Hi, we need a new rover for the student Mars contests: a wheeled machine with a robot arm that drives over a sand field, picks up rocks and tools, and works on a control panel. We'll build two a year. It has to lift 5 kg with the arm stretched 1.1 m from its shoulder, in any direction, on slopes of up to 10 degrees. It should grip things up to 70 mm across, press keys, and turn screws with 6 mm hex sockets. The rules cap the whole machine at 50 kg, and ask for a red stop button that kills all movement and a status light the judges can see.

The ground is dry sand with rocks, in full sun, up to 40 °C. It should do at least 0.8 m/s on the flat, climb 15 degrees with its load, turn on the spot, and keep every wheel on the ground when one of them stands 150 mm higher than the rest. A run takes an hour. Our chargers and spares are all 24 V. With the arm folded it has to travel in a space 1.5 m long, 1.0 m wide and 1.3 m high.

We're a small prototype shop that makes one-offs. At two a year there's no money for moulds or dies, and students put the thing together with hand tools, so they must be able to reach the battery and swap a wheel in the field. Try to keep parts and outside work under about 9,000 dollars a rover.

---

**What the sand and the load ask**

I size everything for 50 kg of rover plus 5 kg of payload, 540 N. Climbing 15 degrees takes 140 N. I allow another 78 N for sand drag, at an assumed 0.15 of the load on the ground. On wheels of 104 mm radius, shared by four, that is 5.7 N m each. If the rover rocks onto two diagonal wheels, each carries 270 N.

Six wheels would climb better. But a leg with its wheel and motor comes to an estimated 2.4 kg, and two more would push a machine of about 47 kg past the limit. So there are four wheels.

Skid steering would be cheapest. With 135 N on each wheel and friction of 0.6, a turn on the spot drags each wheel sideways with 81 N at 440 mm. To overcome that, each wheel must push 81 × 440 / 375 = 95 N, or 9.9 N m, and the sand won't give both forces at once. All four wheels therefore steer.

The transport width sets the track. At 750 mm the rover is 875 wide with its wheels straight, and about 970 with them swung to turn. A wider track would help the arm, but would leave no room in 1.0 m.

**Keeping four wheels down**

Springs would let the body sag whenever the arm reaches out. I use two rigid rockers on one 12 mm cross shaft, linked by a bar under the body, so the body takes the mean of their angles. One wheel 150 mm up tilts its rocker by asin(150/880) = 9.8 degrees, about 5 each way from the body. The linkage allows 20.

Each rocker is a 40 x 20 x 2 box tube. With 270 N on one wheel, 440 mm from the pivot, it sees about 55 MPa, a third of the 170 or so at which 6063-T6 yields. With the arm out to the rear, the body's imbalance is an estimated 120 N m. Over levers of 163 mm that makes about 730 N in the two rods together. A 6002 bearing in the plane of the rods takes it, against a static rating of 2,850 N.

The price of this suspension is footing: the rover stands on a rhombus, not on the rectangle of its wheels. I come back to that below.

Each wheel has a 42 mm gearmotor, 49:1, rated 6 N m at 100 rpm. That gives 1.09 m/s. Its spring brake of 0.14 N m holds 6.9 N m at the wheel before losses. Steering is a one-start worm on a 36-tooth bronze wheel. The lead angle is atan(1.5/25) = 3.4 degrees, so it holds without a brake.

The steering boxes, drive housings and tyres are sintered PA12. They need ribs, ducts and pockets that would take long to mill, and two rovers a year can't pay for a mould. Bearing seats are printed tight and bored afterwards. Leg cores of the same nylon sit between 2 mm aluminium plates.

**Lifting 5 kg at full stretch**

The links are 490 and 425 mm. With the gripper, the fingertips reach 1,237 mm with the jaws wide open, and slightly more when they close. Five axes will do: turntable, shoulder, elbow, wrist pitch and wrist roll. A sixth in the wrist, at half a kilo and 0.95 m out, would cost 4.7 N m, which is nearly all the shoulder has spare.

The shoulder needs 5 × 9.81 × 1.23 = 60 N m for the payload and about 50 for the arm itself (8.5 kg at 0.6 m, estimated). I rate it at 115. The elbow needs about 50 and gets 80.

Bought strain-wave gears would be neat, but two of them would eat far too much of 9,000 dollars. The steering's worm wheel, with its 27 mm pitch radius, would see 4.3 kN on its teeth. So I make one cycloidal reducer and use it at both joints. Two wear-steel discs with 40 lobes roll in 41 bought needle rollers. That gives 40:1, behind a 104:24 spur pair and a 19:1 gearmotor at the shoulder. The total is 3,293:1. At 15 degrees a second the joint delivers 30 W from a motor that gives 55 W for a quarter of the time, and has a spring brake.

The upper arm is four 12 mm bars, 64 mm apart in height. At 115 N m each carries 900 N, 9 MPa across its screw holes, and bending between the end plates adds about 11. Dowels take the torque into the bars, and the screws only clamp.

The turntable stands on a crossed-roller ring. A steel pinion drives an acetal gear, rated 36 N m. On a 15 degree slope the stretched arm asks 110 × sin 15° = 28.

Wrist pitch is the tight axis. The payload and the gripper ask 17 N m held level, and a servo that fits there gives 10 continuously and 20 for ten seconds. A larger one would load every joint behind it. I keep the small one, with a brake that holds 30 N m at rest. How long it must cool between loaded moves has to be worked out.

With its gearing alone, the roll could turn under an off-centre load once the power is cut. So its motor has a spring brake too. That holds 0.015 × 150 × 90 / 42 = 4.8 N m before losses, and its 35 g take 0.3 N m of what the shoulder has spare.

The jaws swing on two worm wheels, open 81 mm and grip with 100 N each. One finger carries a 6 mm hexagon key, which presses keys. It stands 40 degrees off the roll axis, so rolling the wrist wouldn't turn a screw with it.

Screws get a second key, in a printed block that the jaws hold on the roll axis. The block's cheeks reach round the sides of the fingers and take the torque: 3 N m over 28 mm is 107 N. Between jobs this key stands in a split socket at the front of the frame. A jolt could throw it out of a plain one, so a bead on each of the socket's springy sides catches in a groove round the key. The arm lifts it out from above, with an estimated 40 N.

**Body, power and leads**

The frame is sawn 20 mm slotted profile with tapped ends. A welded frame would be lighter per metre, but needs a fixture for two a year, and every new sensor would mean drilling it. Two 20 x 40 rails carry the arm.

The battery holds 22.2 V × 16 Ah = 355 Wh. Driving flat out on level sand takes about 88 W at the wheels, so perhaps 180 W from the pack with the electronics. Six two-channel boards drive the eleven larger motors. A small board on the wrist handles roll, grip and the servo. The stop button breaks one line that feeds the contactor, and the drive enables and spring brakes of the six boards. Leads to the arm lie in coils that pay out as the turntable goes 170 degrees either way.

**Building and reaching it**

Slot nuts go into the rails first. Then come the bottom frame with its loaded tray, the top frame, the panels, the rockers and the bar. The rear bay follows. The arm lifts on as one unit, and the decks go on with thumb screws. The screw key and its socket come last. The front deck slides forward to come off, so that key has to be out first. The battery is under the rear deck, beneath two straps. One central screw frees a wheel.

**Against the brief**

- Mass, 50 kg: to be tested. My budget was 41 kg. Adding up the pieces gives an estimated 47, so little is left for the bar's lock and any extras.
- Transport space: met, at about 1,280 long, 875 wide (970 with the wheels swung) and 1,080 high with the arm folded.
- 5 kg at 1.1 m on level ground: the shoulder has 115 N m for an estimated 110, to be checked by weighing the arm. Missed toward the rear, where the mast and the status light stand in the arm's way and the turntable's stops bar the last 20 degrees. Will it do if the rover turns on the spot to bring such a load ahead, or must both fold down and the turntable go further? Anywhere on the body, they would block the arm on some side. The wrist motor can carry the load level only for the seconds of a move; its brake holds it between moves.
- The same on 10 degrees: missed at the sides and rear. Full reach is allowed within 60 degrees of the front, and 800 mm elsewhere. The computer enforces this from the tilt sensor and joint encoders. The differential bar needs a lock for when the arm works, so that the rover stands on its wheels' rectangle. The reach this gives, and the load on rods, levers and bar, have to be worked out.
- Speed: met, 1.09 m/s at 24 V and about 1.0 on the pack's 22.2.
- 15 degree climb: not shown. It takes 5.7 N m of 6 with an assumed drag, which has to be measured before release. Above about 0.17 of the load, the wheel motors need a higher ratio. Grip on sand is to be tested.
- Turning on the spot: met, each wheel steers 90 degrees either way and needs 50.
- One wheel 150 mm up: met, about 5 degrees of the linkage's 20.
- 70 mm objects: met, 81 mm.
- Pressing keys: to be tested, with the gripper tilted so that the finger's hexagon key points ahead.
- Turning 6 mm screws: to be tested. The block's key stands on the roll axis and gives a full turn at a stroke, with 3 N m. At the usual friction that pulls an M8 screw home with 3 / (0.2 × 0.008) = 1,875 N. Screws that sit much tighter it won't loosen, so this stays open: how tight are your panel's?
- One hour: about two on paper, to be tested.
- Sand and 40 °C: to be tested. First the heat under the clear decks, with no fan, has to be worked out, and the hold of the nylon bearing seats above 45 °C.
- Stop button: met for all that the six boards drive. It cuts the drives' power and closes the brakes. The wrist board stops only when its supply has dropped: that delay isn't shown, and the stop line may have to run on to it. The roll's 4.8 N m hold 5 kg with its middle up to 4.8 / (5 × 9.81) = 0.098 m off the axis, which is more than the roll motor can lift.
- Status light: met, about 925 mm high at the rear.
- 24 V: met for the motors and their spares. The pack is 22.2 V, and 25.2 V when full, so before one is plugged in: what voltage do your chargers end at, and are they made for six lithium cells?
- Battery and wheels in the field: met. A wheel needs one screw. For the battery, the arm's spare leads are held aside, and three thumb screws and four strap screws come out. Two of those lie under the edge of the turntable's gear and need a short key, and the pack slides back a few millimetres to pass the gear.
- Assembly with hand tools: missed in part. Bearings, dowels and the reducers' pins have to be pressed in at the shop. It must supply the units that hold them ready pressed.
- Cost: not shown. Parts and outside work have to be priced against the 9,000 dollars before release. The home-made reducers, sawn profile, and parts without tooling serve it.

Weak spots still open: the wheel leads hang about 90 mm above the ground, lower than the body, where rocks can catch them. They need a guard or a higher path. The legs are sized for rough ground, not for hitting a kerb at full speed; what a rock does to them at that speed has to be worked out.

**The rover can still tip**

The model that follows has no lock on the bar. That holds up its release, as people work beside the arm.

design.py (build123d, millimetres) builds the pieces and their assembly, and ends with product, the parts list, where each made piece names the folder of its shop programs. Its other words: bodies: what moves as one, the first standing still; joins: how the copies of a body hold; joints: a tree, each at 0 in the pose drawn; stops: copies that meet at the end of a range; loops: pins that close a linkage; couples: gears, screws, belts and cables; rolls: how it runs on the floor; cables: drawn only; order: each copy with the way it comes from, and how far; show: about six seconds of the product at work; along: threaded on before the wire is fixed; yearly: how many are made in a year; spec: the ratings, loads, sizes and flows of such a product; drives: what moves each axis; tools: tool points with their payload; tolerances: datums, sizes and fits that matter, by piece. Part 1 of 5:

FILE: design.py
"""Four-wheel steered rover with a five-axis arm. The front is -x, the left side -y."""

import math
from collections import defaultdict
from functools import partial

from build123d import *


# ---------------------------------------------------------------- main sizes and pose
WHEELBASE, TRACK = 880, 750
WHEEL_R, WHEEL_W = 104, 120
BEAM_Z = 252  # rocker beam above the axles
PIVOT_Z = WHEEL_R + BEAM_Z
BODY_L, BODY_W, BODY_H = 700, 540, 150
BODY_TOP = 28  # top of the frame above the rocker pivot
BODY_PITCH = 3.5  # nose up, set by the length of the link rods
ARM_X = -12
SHOULDER_Z = 150  # above the frame
UPPER_ARM, FOREARM = 490, 425
SHOULDER_POSE, ELBOW_POSE, WRIST_POSE, JAW_POSE = 48, 114, 50, 40
STEER_POSE = {"rear left": -12}
ROCKER_SWING = 20
PAYLOAD_KG = 5
# On its differential the rover stands on a rhombus, not on its four wheels' rectangle. The computer therefore limits the arm, from the inertial sensor's tilt
# and the joints' encoders, so that the lightest wheel keeps 13 N or more. With the payload held up to 1100 high:
#   slope to  5 degrees: full reach all round
#   slope to 10 degrees: full reach within 60 degrees of the front, 800 elsewhere
#   slope to 15 degrees: full reach within 15 degrees of the front, 500 elsewhere
# The empty arm is free on slopes to 20 degrees.

# ---------------------------------------------------------------- standard sizes
CLEAR = {2.2: 2.4, 3: 3.4, 4: 4.5, 5: 5.5, 6: 6.6}  # ISO 273 medium
PITCH = {3: 0.5, 4: 0.7, 5: 0.8, 6: 1, 18: 1.5, 22: 1}
PILOT = {2.2: 1.7, 2.9: 2.3}  # for thread-forming screws
BEARINGS = {"608": (8, 22, 7), "685": (5, 11, 5), "688": (8, 16, 5), "6002": (15, 32, 9), "6802": (15, 24, 5), "6805": (25, 37, 7), "6806": (30, 42, 7),
            "6812": (60, 78, 10), "6901": (12, 24, 6), "6902": (15, 28, 7)}
BEARING_FLANGE = 1.1
LEAD_IN = 0.4
NYLON_GRIP, METAL_GRIP, BEARING_GRIP, SLIP = 0.04, 0.02, 0.01, 0.04  # interference of press fits, and play of sliding fits
SMALL_BEARING_GRIP = 0.005  # k5, on journals to 10
NYLON_SEAT_GRIP = (0.004, 0.09)  # of a bearing's diameter, and at most: the seat still grips at 45 C
DOWEL_HOLE = 4.02
PILOT_PLAY = 0.02  # off a spigot that centres one piece in another
BACKLASH = 0.1  # of the module, on each gear
THROAT_TIP = 1.35  # modules from the pitch circle to the rim of a worm wheel, beside its throat
WIDE_WASHERS = {5: (15, 5.3, 1.2), 6: (18, 6.4, 1.6)}  # ISO 7093; they bridge a profile's slot and bear on its corners
PLAIN_WASHER = (9, 4.3, 0.8)  # ISO 7089 M4
PROFILE = 20  # 20 x 20 aluminium profile with 6 mm slots
SLOT = [(3.1, 10), (3.1, 8.2), (5.5, 8.2), (5.5, 6.6), (2.9, 4)]
PROFILE_BORE, END_THREAD = 4.2, 16
MAGNET_D, MAGNET_H = 6, 2.5
ENCODER_D, ENCODER_SCREWS = 23, [(-8, 0), (8, 0)]
ENCODER_GAP = 2.9  # from the magnet to the face of the board; the chip stands 1.5 in it
GH_W, GH_Y, GH_H, GH_FLOOR = 9.5, (6.3, 10.35), 4.25, 7.4  # JST GH side-entry socket, 5 ways, on the chip's side
FLANGE_BEARING_SCREWS, FLANGE_BEARING_FOOT = [(-24, 0), (24, 0)], 5.5  # KFL001
FLANGE_BEARING_W = 16.5
PCB = 1.6
BLIND_THREAD = 10
SLEEVES, SLEEVE_L = {4: (7, 4.3), 6: (10, 6.4)}, 18  # outside and bore; they carry a bolt's pull across a hollow tube
SLEEVE_HOLE = {d: outside + 0.1 for d, (outside, _) in SLEEVES.items()}

# ---------------------------------------------------------------- modelling helpers
ADD, CUT, KEEP = Mode.ADD, Mode.SUBTRACT, Mode.INTERSECT
PX, NX, PY, NY, PZ, NZ = (1, 0, 0), (-1, 0, 0), (0, 1, 0), (0, -1, 0), (0, 0, 1), (0, 0, -1)
SKETCH_PLANES = {"x": (Plane.YZ, 1), "y": (Plane.XZ, -1), "z": (Plane.XY, 1)}
CENTRE = [(0, 0)]


def polar(r, angle):
    return r * math.cos(math.radians(angle)), r * math.sin(math.radians(angle))


def bolt_circle(d, count, first=0):
    return [polar(d / 2, first + 360 * k / count) for k in range(count)]


def grid(xs, ys):
    return [(x, y) for x in xs for y in ys]


def both(value):
    return -value, value


def shifted(points, dx, dy):
    return [(x + dx, y + dy) for x, y in points]


def frame(origin, z, x):
    return Plane(origin, x_dir=x, z_dir=z).location


ALONG_X = frame((0, 0, 0), PX, PY)


def outline(*corners):
    """A polygon; a third number at a corner is its radius."""
    with BuildSketch() as sketch:
        Polygon(*[c[:2] for c in corners], align=None)
        for x, y, r in (c for c in corners if len(c) == 3 and c[2]):
            fillet(sketch.vertices().sort_by_distance((x, y, 0))[0], r)
    return sketch.sketch


def rect(x0, x1, y0, y1, r=0):
    return outline((x0, y0, r), (x1, y0, r), (x1, y1, r), (x0, y1, r))


def discs(d, points=CENTRE):
    with BuildSketch() as sketch:
        with Locations(*points):
            Circle(d / 2)
    return sketch.sketch


def hexagon(across_flats, turn=0):
    with BuildSketch() as sketch:
        RegularPolygon(across_flats / 2, 6, major_radius=False, rotation=turn)
    return sketch.sketch


def flatted(d, flat):
    """The section of a shaft whose flat lies `flat` from the axis, toward +x."""
    with BuildSketch() as sketch:
        Circle(d / 2)
        with Locations((flat + d / 2, 0)):
            Rectangle(d, d, mode=CUT)
    return sketch.sketch


def belt(*circles):
    """The outline drawn tight round circles (x, y, r), listed anticlockwise."""
    following = [*circles[1:], circles[0]]
    normals = [math.degrees(math.atan2(b[1] - a[1], b[0] - a[0]) - math.acos((a[2] - b[2]) / math.dist(a[:2], b[:2]))) for a, b in zip(circles, following)]

    def on(circle, angle):
        return shifted([polar(circle[2], angle)], *circle[:2])[0]

    with BuildSketch() as sketch:
        with BuildLine():
            for k, (a, b) in enumerate(zip(circles, following)):
                come, go = normals[k - 1], normals[k]
                ThreePointArc(on(a, come), on(a, come + (go - come) % 360 / 2), on(a, go))
                Line(on(a, go), on(b, go))
        make_face()
    return sketch.sketch


def paddle(r, half_width, length):
    """A round end of radius r with a straight tab along +x."""
    with BuildSketch() as sketch:
        Circle(r)
        add(outline((0, -half_width), (length, -half_width, 2), (length, half_width, 2), (0, half_width)))
    return sketch.sketch


def pad(sketch, start, end, along="z", mode=ADD):
    """Extrudes a sketch between two places on an axis. It is drawn in (y, z), (x, z) or (x, y)."""
    plane, sign = SKETCH_PLANES[along]
    extrude(plane.offset(sign * start).location * sketch, amount=abs(end - start), dir=plane.z_dir * math.copysign(1, sign * (end - start)), mode=mode)


def pocket(sketch, start, end, along="z"):
    pad(sketch, start, end, along, CUT)


def holes(d, points, start, end, along="z"):
    pocket(discs(d, points), start, end, along)


def countersinks(d, points, face, depth, along="z"):
    """Through holes for ISO 10642 heads that lie flush with `face`; depth is signed."""
    plane, sign = SKETCH_PLANES[along]
    way = math.copysign(1, sign * depth)
    cone = outline((0, 0), (1.12 * d, 0), (CLEAR[d] / 2, way * (1.12 * d - CLEAR[d] / 2)), (CLEAR[d] / 2, sign * depth), (0, sign * depth))
    for x, y in points:
        spin(cone, plane.offset(sign * face).location * Pos(x, y), CUT)


def spin(sketch, at=Location(), mode=ADD):
    """Revolves a sketch drawn in (r, z) about the z axis of `at`."""
    revolve(at * Plane.XZ.location * sketch, Axis.Z.located(at), mode=mode)


def side_profile(start, steps, lead, outward):
    """(r, z) along a row of steps (diameter, end), with a lead-in on each edge that stands out."""
    points, z = [], start
    for k, (d, end) in enumerate(steps):
        before = outward * (d - steps[k - 1][0]) if k else d
        after = outward * (d - steps[k + 1][0]) if k + 1 < len(steps) else d
        c = lead if end - z > 4 * lead else 0
        edge = d / 2 - outward * c
        points += [(edge, z), (d / 2, z + c)] if c and d and before > 3 * c else [(d / 2, z)]
        points += [(d / 2, end - c), (edge, end)] if c and d and after > 3 * c else [(d / 2, end)]
        z = end
    return points


def stepped(start, outside, inside=(), lead=LEAD_IN):
    """The half section of a round piece from its steps (diameter, end), outside and inside."""
    inner = side_profile(start, inside or [(0, outside[-1][1])], lead, -1)
    return outline(*side_profile(start, outside, lead, 1), *reversed(inner))


def bore(start, steps, at=Location()):
    """Cuts a stepped bore (diameter, end), with a lead-in at the mouth of each step."""
    spin(outline((0, start), *side_profile(start, steps, LEAD_IN, -1), (0, steps[-1][1])), at, CUT)


def lead_in(d, at):
    """Breaks the edge of a hole whose mouth is the origin of `at`; z points out of it."""
    spin(outline((0, 0), (d / 2 + LEAD_IN, 0), (d / 2, -LEAD_IN), (0, -LEAD_IN)), at, CUT)


def drilled_hole(d, start, end):
    """The half section of a blind hole with its drill's point."""
    return outline((0, start), (d / 2, start), (d / 2, end), (0, end + 0.3 * d))


def seat(size):
    """The bore that grips a bearing's outer ring in nylon."""
    outside, (share, most) = BEARINGS[size][1], NYLON_SEAT_GRIP
    return outside - min(round(share * outside, 2), most)


def metal_seat(size):
    return BEARINGS[size][1] - BEARING_GRIP


def journal(size):
    inside = BEARINGS[size][0]
    return inside + (BEARING_GRIP if inside > 10 else SMALL_BEARING_GRIP)


def gear_outline(module, teeth, addendum=1):
    """Involute teeth of 20 degrees, one of them centred on +x."""
    pitch_r, pressure = module * teeth / 2, math.radians(20)
    base, tip, root = pitch_r * math.cos(pressure), pitch_r + addendum * module, pitch_r - 1.25 * module

    def half_tooth(r):
        roll = math.acos(min(base / r, 1))
        return math.degrees((math.pi - 2 * BACKLASH) / 2 / teeth + math.tan(pressure) - pressure - math.tan(roll) + roll)

    foot = max(base, root)
    flank = [foot, (foot + tip) / 2, tip]
    edges = []
    for angle in (360 * k / teeth for k in range(teeth)):
        rising, falling = ([polar(r, angle + side * half_tooth(r)) for r in flank] for side in (-1, 1))
        before, after, next_tooth = (polar(root, angle + turn) for turn in (-half_tooth(foot), half_tooth(foot), 360 / teeth - half_tooth(foot)))
        edges += [Edge.make_three_point_arc(*rising), Edge.make_line(rising[2], falling[2]), Edge.make_three_point_arc(*falling[::-1]), Edge.make_line(after, next_tooth)]
        if foot > root:
            edges += [Edge.make_line(before, rising[0]), Edge.make_line(falling[0], after)]
    return Face(Wire(edges))


def tooth_band(blank):
    """Where the teeth lie on a turned blank: along its largest step."""
    start, outside = blank[:2]
    k = outside.index(max(outside))
    return outside[k - 1][1] if k else start, outside[k][1]


def gear_from(blank, module, teeth, helix=0, addendum=1):
    """Adds the teeth, hubs and bore of a gear; a helix is right-handed and centred on the teeth."""
    (start, outside, *inside), (low, high) = blank, tooth_band(blank)
    twist = math.degrees((high - low) * math.tan(math.radians(helix)) / (module * teeth / 2))
    section = Pos(0, 0, low) * Rot(0, 0, -twist / 2) * gear_outline(module, teeth, addendum)
    add(Solid.extrude_linear_with_rotation(section, (0, 0, low), (0, 0, high - low), twist) if helix else Solid.extrude(section, (0, 0, high - low)))
    if len(outside) > 1:
        spin(stepped(start, [(min(d, module * (teeth - 3)), z) for d, z in outside]))
    for steps in inside:
        bore(start, steps)


def worm_groove(module, pitch_d):
    """(r, half width) at the root and just outside the crest of a worm's groove."""
    return [(pitch_d / 2 + rise, math.pi * module / 4 + BACKLASH * module / 2 + rise * math.tan(math.radians(20))) for rise in (-1.25 * module, 1.2 * module)]


def cut_worm(module, pitch_d, length):
    """Cuts a right-hand, one-start worm centred on z = 0, with a crest toward +x there."""
    lead, ((root, narrow), (top, wide)) = math.pi * module, worm_groove(module, pitch_d)
    section = Face(Wire.make_polygon([(root, 0, -narrow), (top, 0, -wide), (top, 0, wide), (root, 0, narrow)]))
    turn = Solid.sweep(section, Edge.make_helix(lead, lead, pitch_d / 2), is_frenet=True)
    turns = math.ceil(length / 2 / lead)
    for k in range(-turns, turns + 1):
        add(Pos(0, 0, (k - 0.5) * lead) * turn, mode=CUT)


def lead_angle(module, pitch_d):
    return math.degrees(math.atan(module / pitch_d))


def worm_wheel_from(blank, module, teeth, worm_d):
    # The throat wraps the worm, so that the teeth bear along a line
    gear_from(blank, module, teeth, lead_angle(module, worm_d), THROAT_TIP)
    spin(discs(worm_d - 2 * module, [((module * teeth + worm_d) / 2, sum(tooth_band(blank)) / 2)]), mode=CUT)


def flat_piece(shape, thickness, *cut_outs):
    """A piece of sheet: its outline, less its holes and windows."""
    with BuildPart() as part:
        pad(shape, 0, thickness)
        for sketch in cut_outs:
            pocket(sketch, 0, thickness)
    return part.part


def round_piece(start, outside, inside=(), lead=LEAD_IN):
    with BuildPart() as part:
        spin(stepped(start, outside, inside, lead))
    return part.part


# ---------------------------------------------------------------- standard parts
SOCKET_HEADS = {3: (5.5, 2.5), 4: (7, 3), 5: (8.5, 4), 6: (10, 5)}  # head, key
BUTTON_HEADS = {3: (5.7, 2), 4: (7.6, 2.5), 5: (9.5, 3), 6: (10.5, 4)}
PAN_HEADS = {2.2: (4.2, 1.8), 2.9: (5.5, 2.4)}
NUTS = {3: (5.5, 2.4), 4: (7, 3.2), 5: (8, 4.7), 6: (10, 5.2)}  # across flats, height


def make_screw(standard, d, length):
    shank = [(0, -length), (0.38 * d, -length), (d / 2, 0.12 * d - length)]
    with BuildPart() as part:
        if standard == "ISO4762":
            head, key = SOCKET_HEADS[d]
            spin(outline(*shank, (d / 2, 0), (head / 2, 0), (head / 2, 0.9 * d), (0.45 * head, d), (0, d)))
            pocket(hexagon(key), 0.45 * d, d)
        elif standard == "ISO7380":
            head, key = BUTTON_HEADS[d]
            spin(outline(*shank, (d / 2, 0), (head / 2, 0), (head / 2, 0.08 * d), (0.41 * head, 0.33 * d), (0.22 * head, 0.55 * d), (0, 0.55 * d)))
            pocket(hexagon(key), 0.2 * d, d)
        elif standard == "ISO10642":
            spin(outline(*shank, (d / 2, -0.62 * d), (1.12 * d, 0), (0, 0)))
            pocket(hexagon(BUTTON_HEADS[d][1]), -0.44 * d, 0)
        elif standard == "ISO4026":
            spin(outline(*shank, (d / 2, 0), (0, 0)))
            pocket(hexagon(d / 2), -1.95, 0)
        else:
            head, height = PAN_HEADS[d]
            spin(outline((0, -length), (0.1 * d, -length), (d / 2, 0.8 * d - length), (d / 2, 0), (head / 2, 0), (head / 2, 0.58 * height), (0.33 * head, height), (0, height)))
            pocket(rect(*both(0.25 * head), *both(0.3)), height / 2, height)
            pocket(rect(*both(0.3), *both(0.25 * head)), height / 2, height)
    return part.part


def make_nut(d, across_flats, height):
    with BuildPart() as part:
        pad(hexagon(across_flats), 0, height)
        spin(stepped(0, [(1.16 * across_flats, height)], lead=0.08 * across_flats - 0.02 if height > 0.33 * across_flats else 0.3), mode=KEEP)
        holes(d, CENTRE, 0, height)
    return part.part


LOCK_COLLARS = {4: (6.6, 5), 5: (7.5, 6.2), 6: (9.4, 7)}  # diameter, height of the whole nut


def make_lock_nut(d):
    collar, height = LOCK_COLLARS[d]
    with BuildPart() as part:
        add(make_nut(d, *NUTS[d]))
        spin(outline((d / 2, NUTS[d][1]), (collar / 2, NUTS[d][1]), (collar / 2, height - 0.5), (collar / 2 - 0.5, height), (d / 2, height)))
    return part.part


def make_clinch_nut():
    return round_piece(-0.9, [(CLINCH_HOLE, 0), (7.9, 2)], [(4, 2)], lead=0)


CLINCH_HOLE, CLIP_GROOVE, CLIP_T = 5.4, 3.2, 0.6


def make_clip():
    return flat_piece(discs(7), CLIP_T, discs(CLIP_GROOVE), rect(0, 4, *both(1.35)))


PIVOT_CLIP_D, PIVOT_GROOVE, PIVOT_CLIP_T = 20, 10, 1.2  # DIN 6799


def make_pivot_clip():
    return flat_piece(discs(PIVOT_CLIP_D), PIVOT_CLIP_T, discs(PIVOT_GROOVE), rect(0, PIVOT_CLIP_D, *both(4.2)))


def make_hinge_pin(grip):
    """Headed, with a groove for a DIN 6799 clip `grip` under the head."""
    return round_piece(-grip - 2, [(4, -grip - CLIP_T - 0.05), (CLIP_GROOVE, -grip), (4, 0), (6.5, 1)], lead=0)


def make_ring(outside, inside, height, start=0):
    return round_piece(start, [(outside, start + height)], [(inside, start + height)] if inside else (), lead=0)


def make_dowel(d, length):
    return round_piece(0, [(d, length)])


def race_d(size):
    inside, outside, _ = BEARINGS[size]
    return inside + min(0.32 * (outside - inside), 5)


def make_inner_ring(size):
    return make_ring(race_d(size), BEARINGS[size][0], BEARINGS[size][2])


def make_outer_ring(size):
    return make_ring(BEARINGS[size][1], race_d(size) + 0.5, BEARINGS[size][2])


def make_flanged_outer_ring(size):
    _, outside, width = BEARINGS[size]
    return round_piece(0, [(outside, width - BEARING_FLANGE), (outside + 2, width)], [(race_d(size) + 0.5, width)], lead=0)


def make_slot_nut():
    # A sprung ball in its back keeps it where it is put.
    with BuildPart() as part:
        half = [(2.9, -0.6), (2.9, -1.8), (5, -1.8), (5, -3.3), (3.2, -5.2)]
        pad(outline(*half, *[(-y, z) for y, z in reversed(half)]), *both(5), "x")
        holes(5, CENTRE, -6, 0)
    return part.part


def make_flange_bearing():
    with BuildPart() as part:
        left, right = FLANGE_BEARING_SCREWS
        pad(belt((*left, 7.5), (0, -1, 18), (*right, 7.5), (0, 1, 18)), 0, FLANGE_BEARING_FOOT)
        spin(outline((0, 0), (18, 0), (18, 11.5, 3), (13.5, 11.5), (13.5, 10), (0, 10)))
        holes(19.4, CENTRE, 0, 12)
        holes(7, FLANGE_BEARING_SCREWS, 0, FLANGE_BEARING_FOOT)
        holes(11, FLANGE_BEARING_SCREWS, FLANGE_BEARING_FOOT, 12)
    return part.part


INSERT_SET_SCREW_Z = 14


def make_flange_bearing_insert():
    with BuildPart() as part:
        spin(stepped(0.5, [(19, FLANGE_BEARING_W)], [(12, FLANGE_BEARING_W)], lead=0.3))
        holes(4, [(0, INSERT_SET_SCREW_Z)], 0, 10, "y")
    return part.part


def make_encoder():
    with BuildPart() as part:
        pad(discs(ENCODER_D), 0, PCB)
        pad(rect(*both(2.5), *both(2)), PCB, PCB + 1.5)
        pad(rect(*both(GH_W / 2), *GH_Y), PCB, PCB + GH_H)
        pocket(rect(*both(GH_W / 2 - 1), PCB + 0.6, PCB + GH_H - 0.6), GH_FLOOR, GH_Y[1], "y")
        holes(CLEAR[2.2], ENCODER_SCREWS, 0, PCB)
    return part.part


# Planetary gearmotors: diameter, length, end diameter, end length, pilot, shaft diameter, shaft length, flat, screw, screw places.
GEARMOTORS = {
    "wheel": (42, 104, 36, 30, 25, 12, 18, 5, 4, bolt_circle(35, 4, 45)),  # the end holds brake and encoder
    "slew": (42, 96, 36, 28, 25, 12, 22, 5, 4, bolt_circle(35, 4, 45)),  # likewise
    "plain": (36, 70, 33, 12, 22, 8, 16, 3, 3, bolt_circle(28, 4, 45)),
    "braked": (36, 27, 35, 50 + 14, 22, 8, 16, 3, 3, bolt_circle(28, 4, 45)),  # a two-stage gearhead, then a 545 can and a flat brake
    "small": (25, 46, 24, 19, 10, 6, 12, 2.5, 3, bolt_circle(19, 2, 90)),
    "roll": (25, 46, 24, 19 + 16, 10, 6, 12, 2.5, 3, bolt_circle(19, 2, 90)),  # the same, with a flat brake behind its encoder
}
MOTOR_THREAD = 10
WHEEL_SHAFT_AF = 2 * GEARMOTORS["wheel"][7]  # a wheel motor's shaft is a hexagon


def motor_socket(kind):
    """The broached bore that takes a gearmotor's flatted shaft."""
    *_, shaft, _, flat, _, _ = GEARMOTORS[kind]
    return shaft + SLIP, flat + SLIP / 2


def socket_pilot(kind):
    """The round hole that the broach starts from."""
    return 2 * GEARMOTORS[kind][7] - 0.05


def make_motor_case(kind):
    d, length, _, _, pilot, shaft, _, _, screw, screws_at = GEARMOTORS[kind]
    seam = -min(0.75 * d, length - 4)
    with BuildPart() as part:
        spin(stepped(-length, [(d - 1, seam - 1), (d - 2, seam), (d, 0), (pilot, 2)], [(0, -6), (shaft + 0.1, 2)], lead=0.3))
        holes(screw, screws_at, -MOTOR_THREAD, 0)
    return part.part


def make_motor_end(kind):
    _, length, d, end, *_ = GEARMOTORS[kind]
    return round_piece(-length - end, [(0.4 * d, 2 - length - end), (d, -length)], lead=1)


def make_motor_shaft(kind):
    *_, shaft, length, flat, _, _ = GEARMOTORS[kind]
    with BuildPart() as part:
        spin(stepped(-5.5, [(shaft, length)], lead=0.3))
        pocket(discs(2 * shaft) - hexagon(WHEEL_SHAFT_AF) if kind == "wheel" else rect(flat, shaft, *both(shaft)), 2.5, length)
    return part.part


SOCKET_BAY = 3


def module_screws(length, width):
    return [(-length / 2 + 6, -width / 2 + 6), (length / 2 - 6, width / 2 - 6)]


def make_module(length, width, height, fins=0):
    """A cased electronic unit with two tapped feet, its sockets along one edge and fins on top."""
    with BuildPart() as part:
        pad(rect(*both(length / 2), *both(width / 2), 2), 0, height)
        for k in range(fins):
            y = (k + 1) * width / (fins + 1) - width / 2
            pocket(rect(*both(length / 2 - 8), y - 1.5, y + 1.5), 0.7 * height, height)
        pocket(rect(length / 2 - SOCKET_BAY, length / 2, *both(width / 2 - 9)), height / 2 - 3, height / 2 + 3)
        holes(3, module_screws(length, width), 0, 7)
    return part.part


def make_tie(rail, bundle):
    """A cable tie round a square rail along z, with the bundle on its +x side."""
    def loop(off):
        half, tip, wide = rail / 2 + off, rail / 2 + bundle + off, min(bundle, rail) / 2 + off
        return outline((-half, -half, off), (rail / 2, -half), (tip, -wide, 1.5 + off), (tip, wide, 1.5 + off), (rail / 2, half), (-half, half, off))

    with BuildPart() as part:
        pad(loop(1), *both(1.8))
        pad(rect(-rail / 2 - 4.5, -rail / 2 - 0.5, *both(2.5), 0.5), *both(2.4))
        pocket(loop(0), *both(2.4))
    return part.part


XT60, XT90 = (24, 16, 8), (40, 21, 10.5)


def make_plug(length, width, height):
    """A mated pair of keyed plugs; the leads run along x."""
    y, z, key = width / 2, height / 2, 0.35 * height
    with BuildPart() as part:
        pad(outline((-y, -z), (y - key, -z), (y, key - z), (y, z - key), (y - key, z), (-y, z)), *both(length / 2), "x")
        pocket(rect(*both(0.3), *both(width)), z - 0.6, z)
    return part.part

# ---------------------------------------------------------------- frame (z = 0 is its top)
RAIL_Y, END_X = (BODY_W - PROFILE) / 2, (BODY_L - PROFILE) / 2
TOP_Z, BOTTOM_Z = -PROFILE / 2, PROFILE / 2 - BODY_H
CROSS_L, POST_L = BODY_W - 2 * PROFILE, BODY_H - 2 * PROFILE
TUBE_PITCH, BAR_X = 77, -70
TOP_CROSS = [-END_X, ARM_X - TUBE_PITCH, ARM_X + TUBE_PITCH, END_X]
BOTTOM_CROSS = [-END_X, BAR_X, ARM_X + TUBE_PITCH, END_X]
POSTS = [-311, -120, 120, 311]
PANEL_T, PANEL_GAP, CORNER_T = 1, 56, 2
BEARER_Y, BEARER_L = -121, TOP_CROSS[3] - TOP_CROSS[2] - PROFILE  # backs the deck beside the stop button.
CORNER_L, CORNER_H = 55, 38
END_PANEL_SCREWS = grid(both(190), (TOP_Z, BOTTOM_Z))
BAY_GROMMET = (0, -60)
GROMMET_HOLE, GROMMET_BORE = 25, 19  # the leads pass with their plugs on
MAIN_SWITCH, SWITCH_D, SWITCH_DEPTH, SWITCH_FLANGE_T, SWITCH_SCREWS = (178, -62), 36, 30, 4, [(0, -25), (0, 25)]
CHARGE_SOCKET, CHARGE_NOSE, CHARGE_SCREWS = (224, -48), (10, 18), [(0, -13), (0, 13)]


def profile_section():
    with BuildSketch() as sketch:
        add(rect(*both(PROFILE / 2), *both(PROFILE / 2), 1))
        Circle(PROFILE_BORE / 2, mode=CUT)
        with PolarLocations(0, 4):
            add(outline(*SLOT, *[(-x, y) for x, y in reversed(SLOT)]), mode=CUT)
    return sketch.sketch


def deep_section():
    """The 20 x 40 profile: a second cell hangs below the first, with a hollow between them."""
    slot = outline(*SLOT, *[(-x, y) for x, y in reversed(SLOT)])
    quarter = [(8.2, 2.7), (6.2, 2.7), (2.9, 6)]
    half = [*[(x, -y) for x, y in reversed(quarter)], *quarter]
    with BuildSketch() as sketch:
        add(rect(*both(PROFILE / 2), -1.5 * PROFILE, PROFILE / 2, 1))
        for level, turns in ((0, (-90, 0, 90)), (-PROFILE, (90, 180, 270))):
            add(discs(PROFILE_BORE, [(0, level)]), mode=CUT)
            for turn in turns:
                add(Pos(0, level) * Rot(0, 0, turn) * slot, mode=CUT)
        add(outline(*shifted([*half, *[(-x, -y) for x, y in half]], 0, -PROFILE / 2)), mode=CUT)
    return sketch.sketch


def make_profile(length, across=(), upright=(), tapped=False, hole=CLEAR[5], section=profile_section):
    with BuildPart() as part:
        pad(section(), *both(length / 2), "x")
        for x in across:
            holes(hole, [(x, 0)], *both(PROFILE), "y")
        for x in upright:
            holes(hole, [(x, 0)], *both(PROFILE))
        for end in both(1) if tapped else ():
            holes(5, CENTRE, end * length / 2, end * (length / 2 - END_THREAD), "x")
    return part.part


def make_top_rail():
    return make_profile(BODY_L, TOP_CROSS, POSTS)


def make_bottom_rail():
    return make_profile(BODY_L, BOTTOM_CROSS, POSTS + BUFFERS)


def make_cross_rail():
    return make_profile(CROSS_L, tapped=True)


def make_rear_cross_rail():
    return make_profile(CROSS_L, across=[BEARER_Y], tapped=True)


def make_arm_cross_rail():
    # Two of these carry the arm's tilting moment, 690 N each, and give 0.4 mm under it.
    return make_profile(CROSS_L, across=[BEARER_Y], tapped=True, section=deep_section)


def make_deck_bearer():
    return make_profile(BEARER_L, tapped=True)


def make_bar_rail():
    return make_profile(CROSS_L, upright=[0], tapped=True, hole=CLEAR[6])


def make_post():
    return make_profile(POST_L, tapped=True)


def side_panel_screws(end):
    rows = ((TOP_CROSS, TOP_Z), (BOTTOM_CROSS, BOTTOM_Z))
    return [(x, z) for xs, z in rows for x in (*xs, POSTS[0], POSTS[-1]) if x * end > 0]


def make_side_panel(end):
    return flat_piece(rect(*sorted((end * PANEL_GAP, end * BODY_L / 2)), -BODY_H, 0, 2), PANEL_T, discs(CLEAR[5], side_panel_screws(end)))


def make_front_side_panel():
    return make_side_panel(-1)


def make_rear_side_panel():
    return make_side_panel(1)


def make_front_panel():
    return flat_piece(rect(*both(BODY_W / 2), -BODY_H, 0, 2), PANEL_T, discs(CLEAR[5], END_PANEL_SCREWS + PARK_SCREWS))


LIGHT_Y, LIGHT_REACH, LIGHT_SCREWS = -232, 36, both(11)


def make_rear_panel():
    light = [(LIGHT_Y + y, TOP_Z) for y in LIGHT_SCREWS]
    return flat_piece(rect(*both(BODY_W / 2), -BODY_H, 0, 2), PANEL_T, discs(CLEAR[5], [*END_PANEL_SCREWS, *light, (BEARER_Y, TOP_Z)]), discs(GROMMET_HOLE, [BAY_GROMMET]),
                      discs(SWITCH_D + 1, [MAIN_SWITCH]), discs(CLEAR[4], shifted(SWITCH_SCREWS, *MAIN_SWITCH)),
                      Pos(*CHARGE_SOCKET) * rect(*both(CHARGE_NOSE[0] / 2 + 0.3), *both(CHARGE_NOSE[1] / 2 + 0.3), 1), discs(CLEAR[3], shifted(CHARGE_SCREWS, *CHARGE_SOCKET)))


def make_main_switch():
    """z = 0 is the outside of the panel; two studs take the leads behind it."""
    with BuildPart() as part:
        pad(belt((*SWITCH_SCREWS[0], 6), (1, 0, 21), (*SWITCH_SCREWS[1], 6), (-1, 0, 21)), 0, SWITCH_FLANGE_T)
        spin(stepped(-SWITCH_DEPTH, [(SWITCH_D, 10)], [(0, 0), (10.2, 10)]))
        pad(discs(6, grid(both(9), [0])), -SWITCH_DEPTH - 10, -SWITCH_DEPTH)
        holes(CLEAR[4], SWITCH_SCREWS, 0, SWITCH_FLANGE_T)
    return part.part


def make_main_switch_knob():
    with BuildPart() as part:
        spin(stepped(0, [(10, 10.5), (30, 14)]))
        pad(rect(*both(15), *both(4), 3), 14, 26)
    return part.part


def make_charge_socket():
    """z = 0 is the inside of the panel."""
    width, height = CHARGE_NOSE
    with BuildPart() as part:
        pad(rect(*both(8), *both(17), 3), -5, 0)
        pad(rect(*both(width / 2), *both(height / 2), 1), -12, 4)
        pocket(rect(*both(width / 2 - 1), *both(height / 2 - 1), 1), -3, 4)
        holes(3, CHARGE_SCREWS, -5, 0)
    return part.part


def make_corner_plate():
    """Drawn from the body's corner, x along the rail and y toward the middle of the side."""
    screws_at = [(PROFILE / 2, PROFILE / 2), (BODY_L / 2 - POSTS[-1], PROFILE / 2)]
    shape = outline((0, 0, 2), (CORNER_L, 0, 2), (CORNER_L, CORNER_H - 14, 4), (CORNER_L - 14, CORNER_H, 4), (0, CORNER_H, 2))
    windows = [outline((6, 19, 1), (22, 19, 1), (6, 34, 1)), outline((26, 21, 1), (39, 34, 1), (13, 34, 1)), outline((30, 19, 1), (52, 19, 1), (41, 30, 1))]
    return flat_piece(shape, CORNER_T, discs(CLEAR[5], screws_at), *windows)


def make_joint_plate():
    return flat_piece(rect(-9, 27, -14, 10, 3), CORNER_T, discs(CLEAR[5]), outline((10, -9, 1), (22, -9, 1), (22, 5, 1)))


# Decks: clear, lifted off by their handles
DECK_T, THUMB_SCREW_L = 3, 8
DECKS = {  # from x, to x, window, handle, thumb screws
    "Front deck": (-BODY_L / 2, TOP_CROSS[1] - 12, (-292, -160, -196, -62), (-236, 100), [(-END_X, 20), (-150, -RAIL_Y), (-150, RAIL_Y)]),
    "Rear deck": (TOP_CROSS[2] + 12, BODY_L / 2, (215, 265, 92, 176), (198, 2), [(END_X, 0), (140, -RAIL_Y), (270, RAIL_Y)]),
}
STOP_BUTTON, STOP_HOLE = (243, -93), 22.3  # IEC 60947-5-1, 22 mm
TIE_SLOT_PITCH = 22
HANDLE_L, HANDLE_H, HANDLE_W, HANDLE_SCREWS = 104, 42, 14, [(-61, 0), (61, 0)]


def make_deck(name):
    x0, x1, window, handle, thumbs = DECKS[name]
    post_heads = [(x, y) for x, y in grid(POSTS, both(RAIL_Y)) if x0 < x < x1]
    ties = [(x, y) for x, y in grid(range(int(x0) + 14, int(x1) - 10, TIE_SLOT_PITCH), both(RAIL_Y + 2)) if all(math.dist((x, y), p) > 19 for p in post_heads + thumbs)]
    with BuildPart() as part:
        pad(rect(x0, x1, *both(BODY_W / 2), 3), 0, DECK_T)
        pocket(rect(*window, 3), 0, DECK_T)
        for x, y in post_heads:
            pocket(rect(x - 8.5, x + 8.5, *sorted((y - math.copysign(8.5, y), y + math.copysign(PROFILE, y))), 4), 0, DECK_T)
        holes(CLEAR[5], thumbs, 0, DECK_T)
        holes(CLEAR[4], shifted(HANDLE_SCREWS, *handle), 0, DECK_T)
        for x, y in ties:
            pocket(rect(x - 7, x + 7, y - 2.5, y + 2.5), 0, DECK_T)
        if x0 < STOP_BUTTON[0] < x1:
            holes(STOP_HOLE, [STOP_BUTTON], 0, DECK_T)
            holes(TURN_M * (TURN_TEETH + 2) + 6, [(ARM_X, 0)], 0, DECK_T)  # it lifts straight past the turntable's gear
    return part.part


def make_front_deck():
    return make_deck("Front deck")


def make_rear_deck():
    return make_deck("Rear deck")


def make_handle():
    foot, inner = HANDLE_SCREWS[1][0] + 7, HANDLE_L / 2 - 11
    half = [(inner, HANDLE_H - 9, 3), (inner, 0), (foot, 0), (foot, 5), (HANDLE_L / 2, 5, 2), (HANDLE_L / 2, HANDLE_H, 4)]
    with BuildPart() as part:
        pad(outline(*half, *[(-p[0], *p[1:]) for p in reversed(half)]), *both(HANDLE_W / 2), "y")
        holes(CLEAR[4], HANDLE_SCREWS, 0, 5)
    return part.part


def make_thumb_screw():
    with BuildPart() as part:
        spin(stepped(-THUMB_SCREW_L, [(5, 0), (13, 10)], lead=0.5))
        holes(1.5, bolt_circle(13.6, 12), 2, 10)
    return part.part


def make_stop_button():
    with BuildPart() as part:
        spin(stepped(-42, [(21, -20), (22, 0), (36, 4), (24, 8)], [(0, 0), (12.2, 8)]))
        pad(rect(*both(7), *both(7.5)), -50, -42)
    return part.part


def make_stop_button_cap():
    with BuildPart() as part:
        spin(outline((0, 4), (6, 4), (6, 12), (16, 12), (16, 19), (18, 20), (18, 29, 4), (0, 30)))
    return part.part


# Stack light on its bracket
LIGHT_BRACKET_T, LIGHT_BRACKET_W, LIGHT_BRACKET_Z = 4, 44, (-22, 48)
LIGHT_SPARE_D, LIGHT_SPARE_HOLES = 8, grid(both(11), [20])  # an unused upper pair of fixing holes
POLE_D, POLE_L, LIGHT_D, LIGHT_BAND = 18, 282, 42, 10
POLE_HOLE, LIGHT_BRACKET_TIP = POLE_D + 0.5, LIGHT_REACH + 20
LIGHT_TIERS = {"base": (POLE_L, 87), "green lens": (POLE_L + 87, 44), "amber lens": (POLE_L + 131, 42), "red lens": (POLE_L + 173, 42), "cap": (POLE_L + 215, 21)}


def make_light_bracket():
    t, (low, top), tip = LIGHT_BRACKET_T, LIGHT_BRACKET_Z, LIGHT_BRACKET_TIP
    with BuildPart() as part:
        pad(outline((0, low), (t, low), (t, top - t, t), (tip, top - t), (tip, top), (0, top, 2 * t)), *both(LIGHT_BRACKET_W / 2), "y")
        holes(CLEAR[5], [(y, TOP_Z) for y in LIGHT_SCREWS], 0, t, "x")
        holes(LIGHT_SPARE_D, LIGHT_SPARE_HOLES, 0, t, "x")
        holes(POLE_HOLE, [(LIGHT_REACH, 0)], top - t, top)
    return part.part


def make_light_pole():
    return round_piece(-14, [(POLE_D, 14), (POLE_D + 2, POLE_L)], [(12, POLE_L)])


def make_light_tier(tier):
    z, height = LIGHT_TIERS[tier]
    with BuildPart() as part:
        spin(stepped(z, [(LIGHT_D, z + height)], [(12, z + 20), (0, z + height)] if tier == "base" else (), lead=1.5 if tier == "cap" else 0.5))
        if tier != "cap":
            spin(rect(LIGHT_D / 2 - 0.4, LIGHT_D, z + LIGHT_BAND, z + LIGHT_BAND + 0.6), mode=CUT)
        if "lens" in tier:
            holes(3, bolt_circle(LIGHT_D + 2.2, 20), z + LIGHT_BAND + 1.5, z + height - 1)
    return part.part


# Tray and what it carries.
TRAY_T, STANDOFF_H = PANEL_T, 8
TRAY_SCREWS = grid(both(END_X), both(180)) + grid(BOTTOM_CROSS[1:3], both(180))
TRAY_GROMMETS = grid(both(292), both(222))
BOARD_L, BOARD_W, BOARD_HOLE = 90, 64, 3.2
BOARD_SCREWS = grid(both(BOARD_L / 2 - 4), both(BOARD_W / 2 - 4))
BOARD_PORTS = {"supply": (-39, 0), "motor A": (-13, 27), "motor B": (15, 27), "sensor A": (-23, -27), "sensor B": (-3, -27), "bus in": (15, -27), "bus out": (28, -27), "brakes": (40, 2)}
BOARDS = [(-200, -195), (-200, 195), (200, -195), (200, 195), (-2, -110), (-2, 195)]
BATTERY, BATTERY_AT = (76, 180, 66), (130, 0)
BATTERY_STRAPS, STRAP_T, STRAP_W = both(55), 1.5, 20
BATTERY_PAD_T, BATTERY_LIFT = 4, 2.7  # the straps squeeze the foam by a third
BATTERY_STOPS = shifted(grid(both(22), both(BATTERY[1] / 2 + BATTERY_PAD_T + 2.2)), *BATTERY_AT)
STRAP_SCREWS, STRAP_H = [(x, 0) for x in both(BATTERY[0] / 2 + 13)], BATTERY[2] + BATTERY_LIFT
STRAP_WALL, STRAP_FOOT = BATTERY[0] / 2 + 0.5, STRAP_SCREWS[1][0] + 7
TRAY_UNITS = {  # size, fins, place
    "Computer": ((104, 90, 36), 8, (-250, 0)),
    "Inertial sensor": ((36, 30, 14), 0, (-2, 0)),
    "Converter 5 V": ((64, 44, 20), 5, (-140, 70)),
    "Fuse block": ((84, 56, 32), 0, (270, 95)),
    "Contactor": ((54, 46, 46), 0, (280, 0)),
}


def make_tray():
    feet = [p for (length, width, _), _, at in TRAY_UNITS.values() for p in shifted(module_screws(length, width), *at)]
    straps = [p for y in BATTERY_STRAPS for p in shifted(STRAP_SCREWS, BATTERY_AT[0], BATTERY_AT[1] + y)]
    standoffs = [p for at in BOARDS for p in shifted(BOARD_SCREWS, *at)]
    return flat_piece(rect(*both(BODY_L / 2), *both(CROSS_L / 2 - 1), 3), TRAY_T, discs(CLEAR[5], TRAY_SCREWS), discs(CLEAR[3], feet), discs(CLINCH_HOLE, straps),
                      discs(4.2, standoffs + BATTERY_STOPS), discs(GROMMET_HOLE, TRAY_GROMMETS), discs(WIDE_WASHERS[6][0] + 2, [(BAR_X, 0)]))


def make_grommet():
    """A push-in grommet: a barb below the sheet, a flange above it."""
    return round_piece(-2, [(GROMMET_HOLE + 1.6, 0), (GROMMET_HOLE, TRAY_T), (GROMMET_HOLE + 4, TRAY_T + 2)], [(GROMMET_BORE, TRAY_T + 2)])


def make_battery():
    with BuildPart() as part:
        pad(rect(*both(BATTERY[0] / 2), 0, BATTERY[2], 4), *both(BATTERY[1] / 2), "y")
    return part.part


def make_battery_pad():
    return flat_piece(rect(*both(BATTERY[0] / 2 - 4), *both(STRAP_W / 2)), BATTERY_PAD_T)


def make_battery_strap():
    t, wall, high, foot = STRAP_T, STRAP_WALL, STRAP_H, STRAP_FOOT
    inner = [(foot, 0), (wall, 0, 2 * t), (wall, high, t)]
    outer = [(wall + t, high + t, 2 * t), (wall + t, t, t), (foot, t)]
    mirrored = lambda points: [(-p[0], *p[1:]) for p in reversed(points)]
    with BuildPart() as part:
        pad(outline(*inner, *mirrored(inner), *mirrored(outer), *outer), *both(STRAP_W / 2), "y")
        holes(CLEAR[4], STRAP_SCREWS, 0, t)
    return part.part


def make_motor_board():
    return flat_piece(rect(*both(BOARD_L / 2), *both(BOARD_W / 2), 2), PCB, discs(BOARD_HOLE, BOARD_SCREWS))


# ---------------------------------------------------------------- rear bay and mast
BAY_Y, BAY_RAIL, BAY_DROP, BAY_SPACER_D = 130, (55, 600), 24, 18
BAY_HANGERS = BOTTOM_CROSS[2:]
BAY_FLOOR_Z = -BODY_H - BAY_DROP
BAY_X, BAY_W, BAY_FLOOR_T, BAY_WALL_T, SHADE_T = (358, 542), 280, 4, 3, 3
BAY_POST, BAY_POST_L = 10, 146
BAY_POSTS = grid((368, 530), both(106))
BAY_FEET, BAY_FOOT_T = grid((386, 512), both(BAY_Y)), 7
BAY_SIDE_SCREWS, BAY_BACK_SCREWS = (56, 122), (25, 108)
BAY_SIDE_HOLE, BAY_BACK_HOLE, BAY_HOLE_D = (506, 72), (72, 48), 18
BAY_SIDE_UNITS = {"Converter 12 V": ((72, 42, 14), 4, (442, 90)), "Science controller": ((86, 54, 16), 0, (449, 38))}
BAY_BACK_UNITS = {"Radio": ((76, 56, 16), 0, (-56, 106)), "Satellite receiver": ((76, 56, 16), 0, (50, 106)), "Lamp driver": ((76, 56, 16), 0, (0, 42))}
MAST_L, MAST_RAKE = 660, 4  # the mast bears a jolt of 3 g, but is no handle

MAST_PLATE_T, MAST_PLATE_RAIL, MAST_PLATE_MAST = 3, (-55, -17), (10, 50)
HEAD, HEAD_WALL, SOCKET, SOCKET_DEPTH = (82, 116, 55), 4, 33, 30
MAST_CAMERA = (26, 100, 28)
CLAMP_DROP, SMALL_CAMERA, SMALL_CAMERA_X = 82, (24, 24, 22), -29


def bay_rail_holes():
    return [x - sum(BAY_RAIL) / 2 for x in BAY_HANGERS]


def make_bay_rail():
    return make_profile(BAY_RAIL[1] - BAY_RAIL[0], upright=bay_rail_holes())


def make_bay_spacer():
    return make_ring(BAY_SPACER_D, CLEAR[5], BAY_DROP)


def make_bay_floor():
    return flat_piece(rect(*BAY_X, *both(BAY_W / 2), 3), BAY_FLOOR_T, discs(CLEAR[5], BAY_FEET), discs(CLEAR[4], BAY_POSTS))


def make_shade():
    return flat_piece(rect(BAY_X[0] - 5, BAY_X[1], *both(BAY_W / 2 - 6)), SHADE_T, discs(CLEAR[4], BAY_POSTS))


def make_bay_post():
    with BuildPart() as part:
        pad(rect(*both(BAY_POST / 2), *both(BAY_POST / 2)), 0, BAY_POST_L)
        holes(4, CENTRE, 0, BLIND_THREAD)
        holes(4, CENTRE, BAY_POST_L - BLIND_THREAD, BAY_POST_L)
        holes(3, [(0, z) for z in BAY_SIDE_SCREWS], *both(BAY_POST), "y")
        holes(3, [(0, z) for z in BAY_BACK_SCREWS], *both(BAY_POST), "x")
    return part.part


def unit_feet(units):
    return [p for (length, width, _), _, at in units.values() for p in shifted(module_screws(length, width), *at)]


def bay_side_screws():
    return grid(sorted({x for x, _ in BAY_POSTS}), BAY_SIDE_SCREWS)


def bay_back_screws():
    return grid(sorted({y for _, y in BAY_POSTS}), BAY_BACK_SCREWS)


def make_bay_side():
    return flat_piece(rect(BAY_POSTS[0][0] - 7, BAY_POSTS[-1][0] + 5, 0, BAY_POST_L - 8, 2), BAY_WALL_T, discs(CLEAR[3], bay_side_screws() + unit_feet(BAY_SIDE_UNITS)),
                      discs(BAY_HOLE_D, [BAY_SIDE_HOLE]))


def make_bay_back():
    return flat_piece(rect(*both(BAY_POSTS[-1][1] + 8), 0, BAY_POST_L - 4, 2), BAY_WALL_T, discs(CLEAR[3], bay_back_screws() + unit_feet(BAY_BACK_UNITS)),
                      discs(BAY_HOLE_D, [BAY_BACK_HOLE]))


def make_bay_foot():
    """Clamps the floor to the rail and steadies the side wall, which stands at -y."""
    wall = BAY_POSTS[-1][1] + BAY_POST / 2 + BAY_WALL_T - BAY_Y
    with BuildPart() as part:
        pad(outline((wall, 0), (10, 0), (10, BAY_FOOT_T), (wall + 6, 32), (wall, 32)), *both(16), "x")
        pocket(rect(*both(12), wall + 4, 11), BAY_FOOT_T, 33)
        holes(CLEAR[5], CENTRE, 0, BAY_FOOT_T)
    return part.part


def make_mast():
    return make_profile(MAST_L)


def mast_plate_screws():
    return [(x, PROFILE / 2) for x in MAST_PLATE_RAIL] + [polar(z, 90 - MAST_RAKE) for z in MAST_PLATE_MAST]


def make_mast_plate():
    return flat_piece(outline((-64, 0, 2), (10, 0, 2), (14, 60, 2), (-6, 60, 4), (-64, 20, 4)), MAST_PLATE_T, discs(CLEAR[5], mast_plate_screws()))


# The satellite antenna faces up through the nylon roof, on posts that lift its patch over the camera.
ANTENNA, ANTENNA_AT, ANTENNA_Z, ANTENNA_SCREWS = (40, 40, 14), (14, -28), 36, grid(both(13), [0])
HEAD_CAMERA_X, HEAD_CAMERA_SCREWS, HEAD_CABLE_HOLE, HEAD_CABLE_D = -24, both(35), (27, 24), 16


def make_mast_head():
    """z = 0 is the top of the mast; the hood opens to the front."""
    length, width, height = HEAD
    with BuildPart() as part:
        pad(rect(*both(length / 2), *both(width / 2), 2), 6, 6 + height)
        pocket(rect(*both(width / 2 - HEAD_WALL - 2), 6 + HEAD_WALL, 6 + height - HEAD_WALL, 2), -length / 2, length / 2 - HEAD_WALL, "x")
        for side in both(1):
            pocket(rect(*both(length / 2 - 10), 6, height - 3), side * width / 2, side * (width / 2 - 3), "y")
        pad(rect(*both(SOCKET / 2), *both(SOCKET / 2), 2), -SOCKET_DEPTH, 6)
        pocket(rect(*both(PROFILE / 2 + 0.2), *both(PROFILE / 2 + 0.2)), -SOCKET_DEPTH, 0)
        holes(CLEAR[5], [(0, -SOCKET_DEPTH / 2)], 0, SOCKET, "x")
        holes(CLEAR[3], [(HEAD_CAMERA_X, y) for y in HEAD_CAMERA_SCREWS], 6, 6 + HEAD_WALL)
        holes(HEAD_CABLE_D, [HEAD_CABLE_HOLE], 6, 6 + HEAD_WALL)
        pad(discs(9, shifted(ANTENNA_SCREWS, *ANTENNA_AT)), 6 + HEAD_WALL, ANTENNA_Z)
        holes(CLEAR[3], shifted(ANTENNA_SCREWS, *ANTENNA_AT), 6, ANTENNA_Z)
    return part.part


def make_antenna():
    length, width, height = ANTENNA
    with BuildPart() as part:
        pad(rect(*both(length / 2), *both(width / 2), 6), 0, height)
        chamfer(part.edges().group_by(Axis.Z)[-1], 2)
        holes(3, ANTENNA_SCREWS, 0, 7)
    return part.part


def make_mast_camera():
    depth, width, height = MAST_CAMERA
    with BuildPart() as part:
        pad(rect(*both(width / 2), 0, height, 6), *both(depth / 2), "x")
        holes(12, [(y, height / 2) for y in both(32)], -depth / 2, 2 - depth / 2, "x")
        holes(3, [(0, y) for y in HEAD_CAMERA_SCREWS], 0, 7)
    return part.part


def make_camera_clamp():
    with BuildPart() as part:
        pad(rect(SMALL_CAMERA_X - 13, 0, *both(12), 2), 0, 5)
        pad(rect(*both(SOCKET / 2), *both(SOCKET / 2), 2), 0, 18)
        pocket(rect(*both(PROFILE / 2 + 0.2), *both(PROFILE / 2 + 0.2)), 0, 18)
        holes(CLEAR[5], [(0, 9)], -20, 0, "y")
        holes(CLEAR[3], shifted(module_screws(*SMALL_CAMERA[:2]), SMALL_CAMERA_X, 0), 0, 5)
    return part.part


def make_small_camera():
    length, width, height = SMALL_CAMERA
    with BuildPart() as part:
        pad(rect(*both(length / 2), *both(width / 2), 2), 0, height)
        pad(discs(14, [(0, height / 2 + 2)]), -length / 2 - 8, -length / 2, "x")
        holes(3, module_screws(length, width), 0, 7)
    return part.part


# ---------------------------------------------------------------- rockers and differential
BEAM_W, BEAM_H, BEAM_WALL, BEAM_OVERHANG = 20, 40, 2, 30
PIVOT_D, PIVOT_L = 12, TRACK + 80
PIVOT_BLOCK, PIVOT_SEAT, PIVOT_BLOCK_SCREWS = (60, 20), PIVOT_D + 0.02, [(-20, 0), (20, 0)]
LEVER_HALF, LEVER_L, LEVER_T, LEVER_DEEP = 54, 163, 7, 18
LEVER_SCREWS = [(-43, 0), (43, 0)]
LEVER_WINDOW_HALF, LATTICE_TOP = 33, -32
LEVER_BACK, EAR_TOP, EAR_PLAY = 2 * LEVER_T + BEAM_W, 10, 0.3  # the lever reaches under the beam to two ears behind it, so that it hangs on both sides.
SADDLE_X, SADDLE_HALF, SADDLE_T, SADDLE_SCREWS = 187, 38, 4, grid(both(19), both(10))
SADDLE_EYE = BEAM_W / 2 + SADDLE_T + 7
HOUSING_SCREWS = both(17)
BAR_HALF, BAR_W, BAR_H, BAR_GAP = 366, 40, 20, 12
BAR_L, BAR_SEAT, BAR_HUB_SCREWS = 2 * BAR_HALF + 24, 28, grid(both(22.5), [0])
BAR_ENDS = [(x, 0) for x in both(BAR_HALF)]
BALL_W, BALL_D, BALL_SPACER = 9, 12.7, 3.5  # M6 rod ends, ISO 12240-4 K
BALL_DROP = BAR_H / 2 + BALL_SPACER + BALL_W / 2  # under the middle of the bar
ROD_END_L = 30
# A steel bush takes the clamp of each rod's bolt, and spreads the rod's 370 N over the lever at 11 MPa.
LEVER_BUSH_D, LEVER_BUSH_TIP = 12, LEVER_DEEP + BALL_SPACER
LEVER_BUSH = (0, [(LEVER_BUSH_D + NYLON_GRIP, LEVER_DEEP), (20, LEVER_DEEP + 1.5), (9, LEVER_BUSH_TIP)], [(6.1, LEVER_BUSH_TIP)])
# Each way, the bar meets two opposite buffers, so that its stop doesn't load the stud. Their posts are screwed on through the bottom rails.
BUFFER_D, BUFFER_H, BUFFER_BORE, BUFFER_FOOT = 20, 30, 12, 10
BUFFER_POST = (0, [(BUFFER_D, BUFFER_FOOT), (BUFFER_BORE - SLIP, BUFFER_H)])


PIVOT_CLIP_Z = TRACK / 2 + BEAM_W / 2 + FLANGE_BEARING_W  # a clip against each outer bearing keeps the rocker on.
PIVOT_GROOVE_W = PIVOT_CLIP_T + 0.05


def make_pivot_shaft():
    with BuildPart() as part:
        spin(stepped(-PIVOT_L / 2, [(PIVOT_D, PIVOT_L / 2)], lead=1))
        for end in both(1):
            spin(rect(PIVOT_GROOVE / 2, PIVOT_D, *sorted((end * PIVOT_CLIP_Z, end * (PIVOT_CLIP_Z + PIVOT_GROOVE_W)))), mode=CUT)
    return part.part


def make_pivot_block():
    # z = 0 lies against the underside of the top rail.
    length, height = PIVOT_BLOCK
    with BuildPart() as part:
        pad(rect(*both(length / 2), *both(PROFILE / 2)), -height, 0)
        bore(-PROFILE / 2, [(PIVOT_SEAT, PROFILE / 2)], frame((0, 0, PROFILE - BODY_TOP), PY, PX))
        holes(CLEAR[5], PIVOT_BLOCK_SCREWS, -height, 0)
        holes(5, CENTRE, -height, PROFILE - BODY_TOP)
    return part.part


def beam_holes():
    saddles = [p for x in both(SADDLE_X) for p in shifted(SADDLE_SCREWS, x, 0)]
    return LEVER_SCREWS + saddles + [(x + u, 0) for x in both(WHEELBASE / 2) for u in HOUSING_SCREWS]


def make_tube(length, width, height, wall):
    with BuildPart() as part:
        pad(rect(*both(width / 2), *both(height / 2)), *both(length / 2), "x")
        pocket(rect(*both(width / 2 - wall), *both(height / 2 - wall)), *both(length / 2), "x")
    return part.part


def make_rocker_beam():
    with BuildPart() as part:
        add(make_tube(WHEELBASE + 2 * BEAM_OVERHANG, BEAM_W, BEAM_H, BEAM_WALL))
        holes(PIVOT_D + 2, CENTRE, *both(BEAM_W), "y")
        holes(CLEAR[6], FLANGE_BEARING_SCREWS, *both(BEAM_W), "y")
        holes(CLEAR[4], beam_holes(), *both(BEAM_W), "y")
        holes(SLEEVE_HOLE[6], FLANGE_BEARING_SCREWS, 0, BEAM_W, "y")
        holes(SLEEVE_HOLE[4], beam_holes(), 0, BEAM_W, "y")
    return part.part


def make_lever():
    """Drawn on its outer face; z runs inboard."""
    fork = BEAM_H / 2 + 0.2
    with BuildPart() as part:
        pad(outline((-LEVER_HALF, fork + 3, 2), (-LEVER_HALF, -54, 10), (0, -LEVER_L - 27, 10), (LEVER_HALF, -54, 10), (LEVER_HALF, fork + 3, 2)), 0, LEVER_DEEP)
        pad(rect(*both(LEVER_HALF - 2), fork, fork + 3), 0, LEVER_T + BEAM_W)
        pocket(rect(*both(LEVER_HALF), *both(fork)), LEVER_T, LEVER_DEEP)
        pocket(rect(*both(LEVER_WINDOW_HALF), *both(19.5), 1), 0, LEVER_T)
        pad(rect(*both(LEVER_HALF - 2), LATTICE_TOP, -fork), LEVER_DEEP, LEVER_BACK)
        for s in both(1):
            pad(rect(*sorted((s * LEVER_WINDOW_HALF, s * (LEVER_HALF - 2))), -fork, EAR_TOP), LEVER_T + BEAM_W + EAR_PLAY, LEVER_BACK)
            pocket(rect(*sorted((s * 5, s * 39)), -56, LATTICE_TOP, 5), 0, LEVER_DEEP)
            pocket(outline((s * 6, -65, 2), (s * 38, -65, 3), (s * 23, -101, 2)), 0, LEVER_DEEP)
        pocket(outline((0, -68, 2), (-17, -104, 2), (17, -104, 2)), 0, LEVER_DEEP)
        pocket(outline((-20, -111, 2), (0, -155, 3), (20, -111, 2)), 0, LEVER_DEEP)
        holes(CLEAR[4], LEVER_SCREWS, 0, LEVER_BACK)
        holes(LEVER_BUSH_D, [(0, -LEVER_L)], 0, LEVER_DEEP)
    return part.part


def make_lever_bush():
    return round_piece(*LEVER_BUSH)


def make_saddle():
    """Straddles the beam and carries the steering leads in an eye on its inboard side."""
    out, top = BEAM_W / 2 + SADDLE_T, BEAM_H / 2
    with BuildPart() as part:
        pad(outline((-out, -top - 1), (out, -top - 1), (out, top + 3, 1.5), (-out, top + 3, 1.5)), *both(SADDLE_HALF), "x")
        pocket(rect(*both(BEAM_W / 2 + 0.1), -top - 1, top + 0.1), *both(SADDLE_HALF), "x")
        pad(outline((out, -14), (out + 14, 0), (out + 14, 6), (out, 20)), *both(8), "x")
        holes(9, [(SADDLE_EYE - 1, 3)], *both(8), "x")
        holes(CLEAR[4], SADDLE_SCREWS, *both(out), "y")
    return part.part


def make_differential_bar():
    with BuildPart() as part:
        add(make_tube(BAR_L, BAR_W, BAR_H, BEAM_WALL))
        holes(BAR_SEAT, CENTRE, *both(BAR_H))
        holes(CLEAR[6], BAR_ENDS, *both(BAR_H))
        holes(SLEEVE_HOLE[6], BAR_ENDS, -BAR_H, 0)
        holes(CLEAR[4], BAR_HUB_SCREWS, *both(BAR_H))
        holes(SLEEVE_HOLE[4], BAR_HUB_SCREWS, -BAR_H, 0)
    return part.part


# The rods pull with 730 N when the arm holds its load out to the rear. The large bearing (C0 2850 N) lies in their plane, and the small one only steadies the bar.
BAR_BEARING_Z = {"6002": -BALL_DROP - BEARINGS["6002"][2] / 2, "6802": BAR_H / 2 - BEARINGS["6802"][2]}
BAR_HUB_SHOULDER, BAR_HUB_FLANGE_Z = BAR_BEARING_Z["6002"] + BEARINGS["6002"][2], -BAR_H / 2 - 8
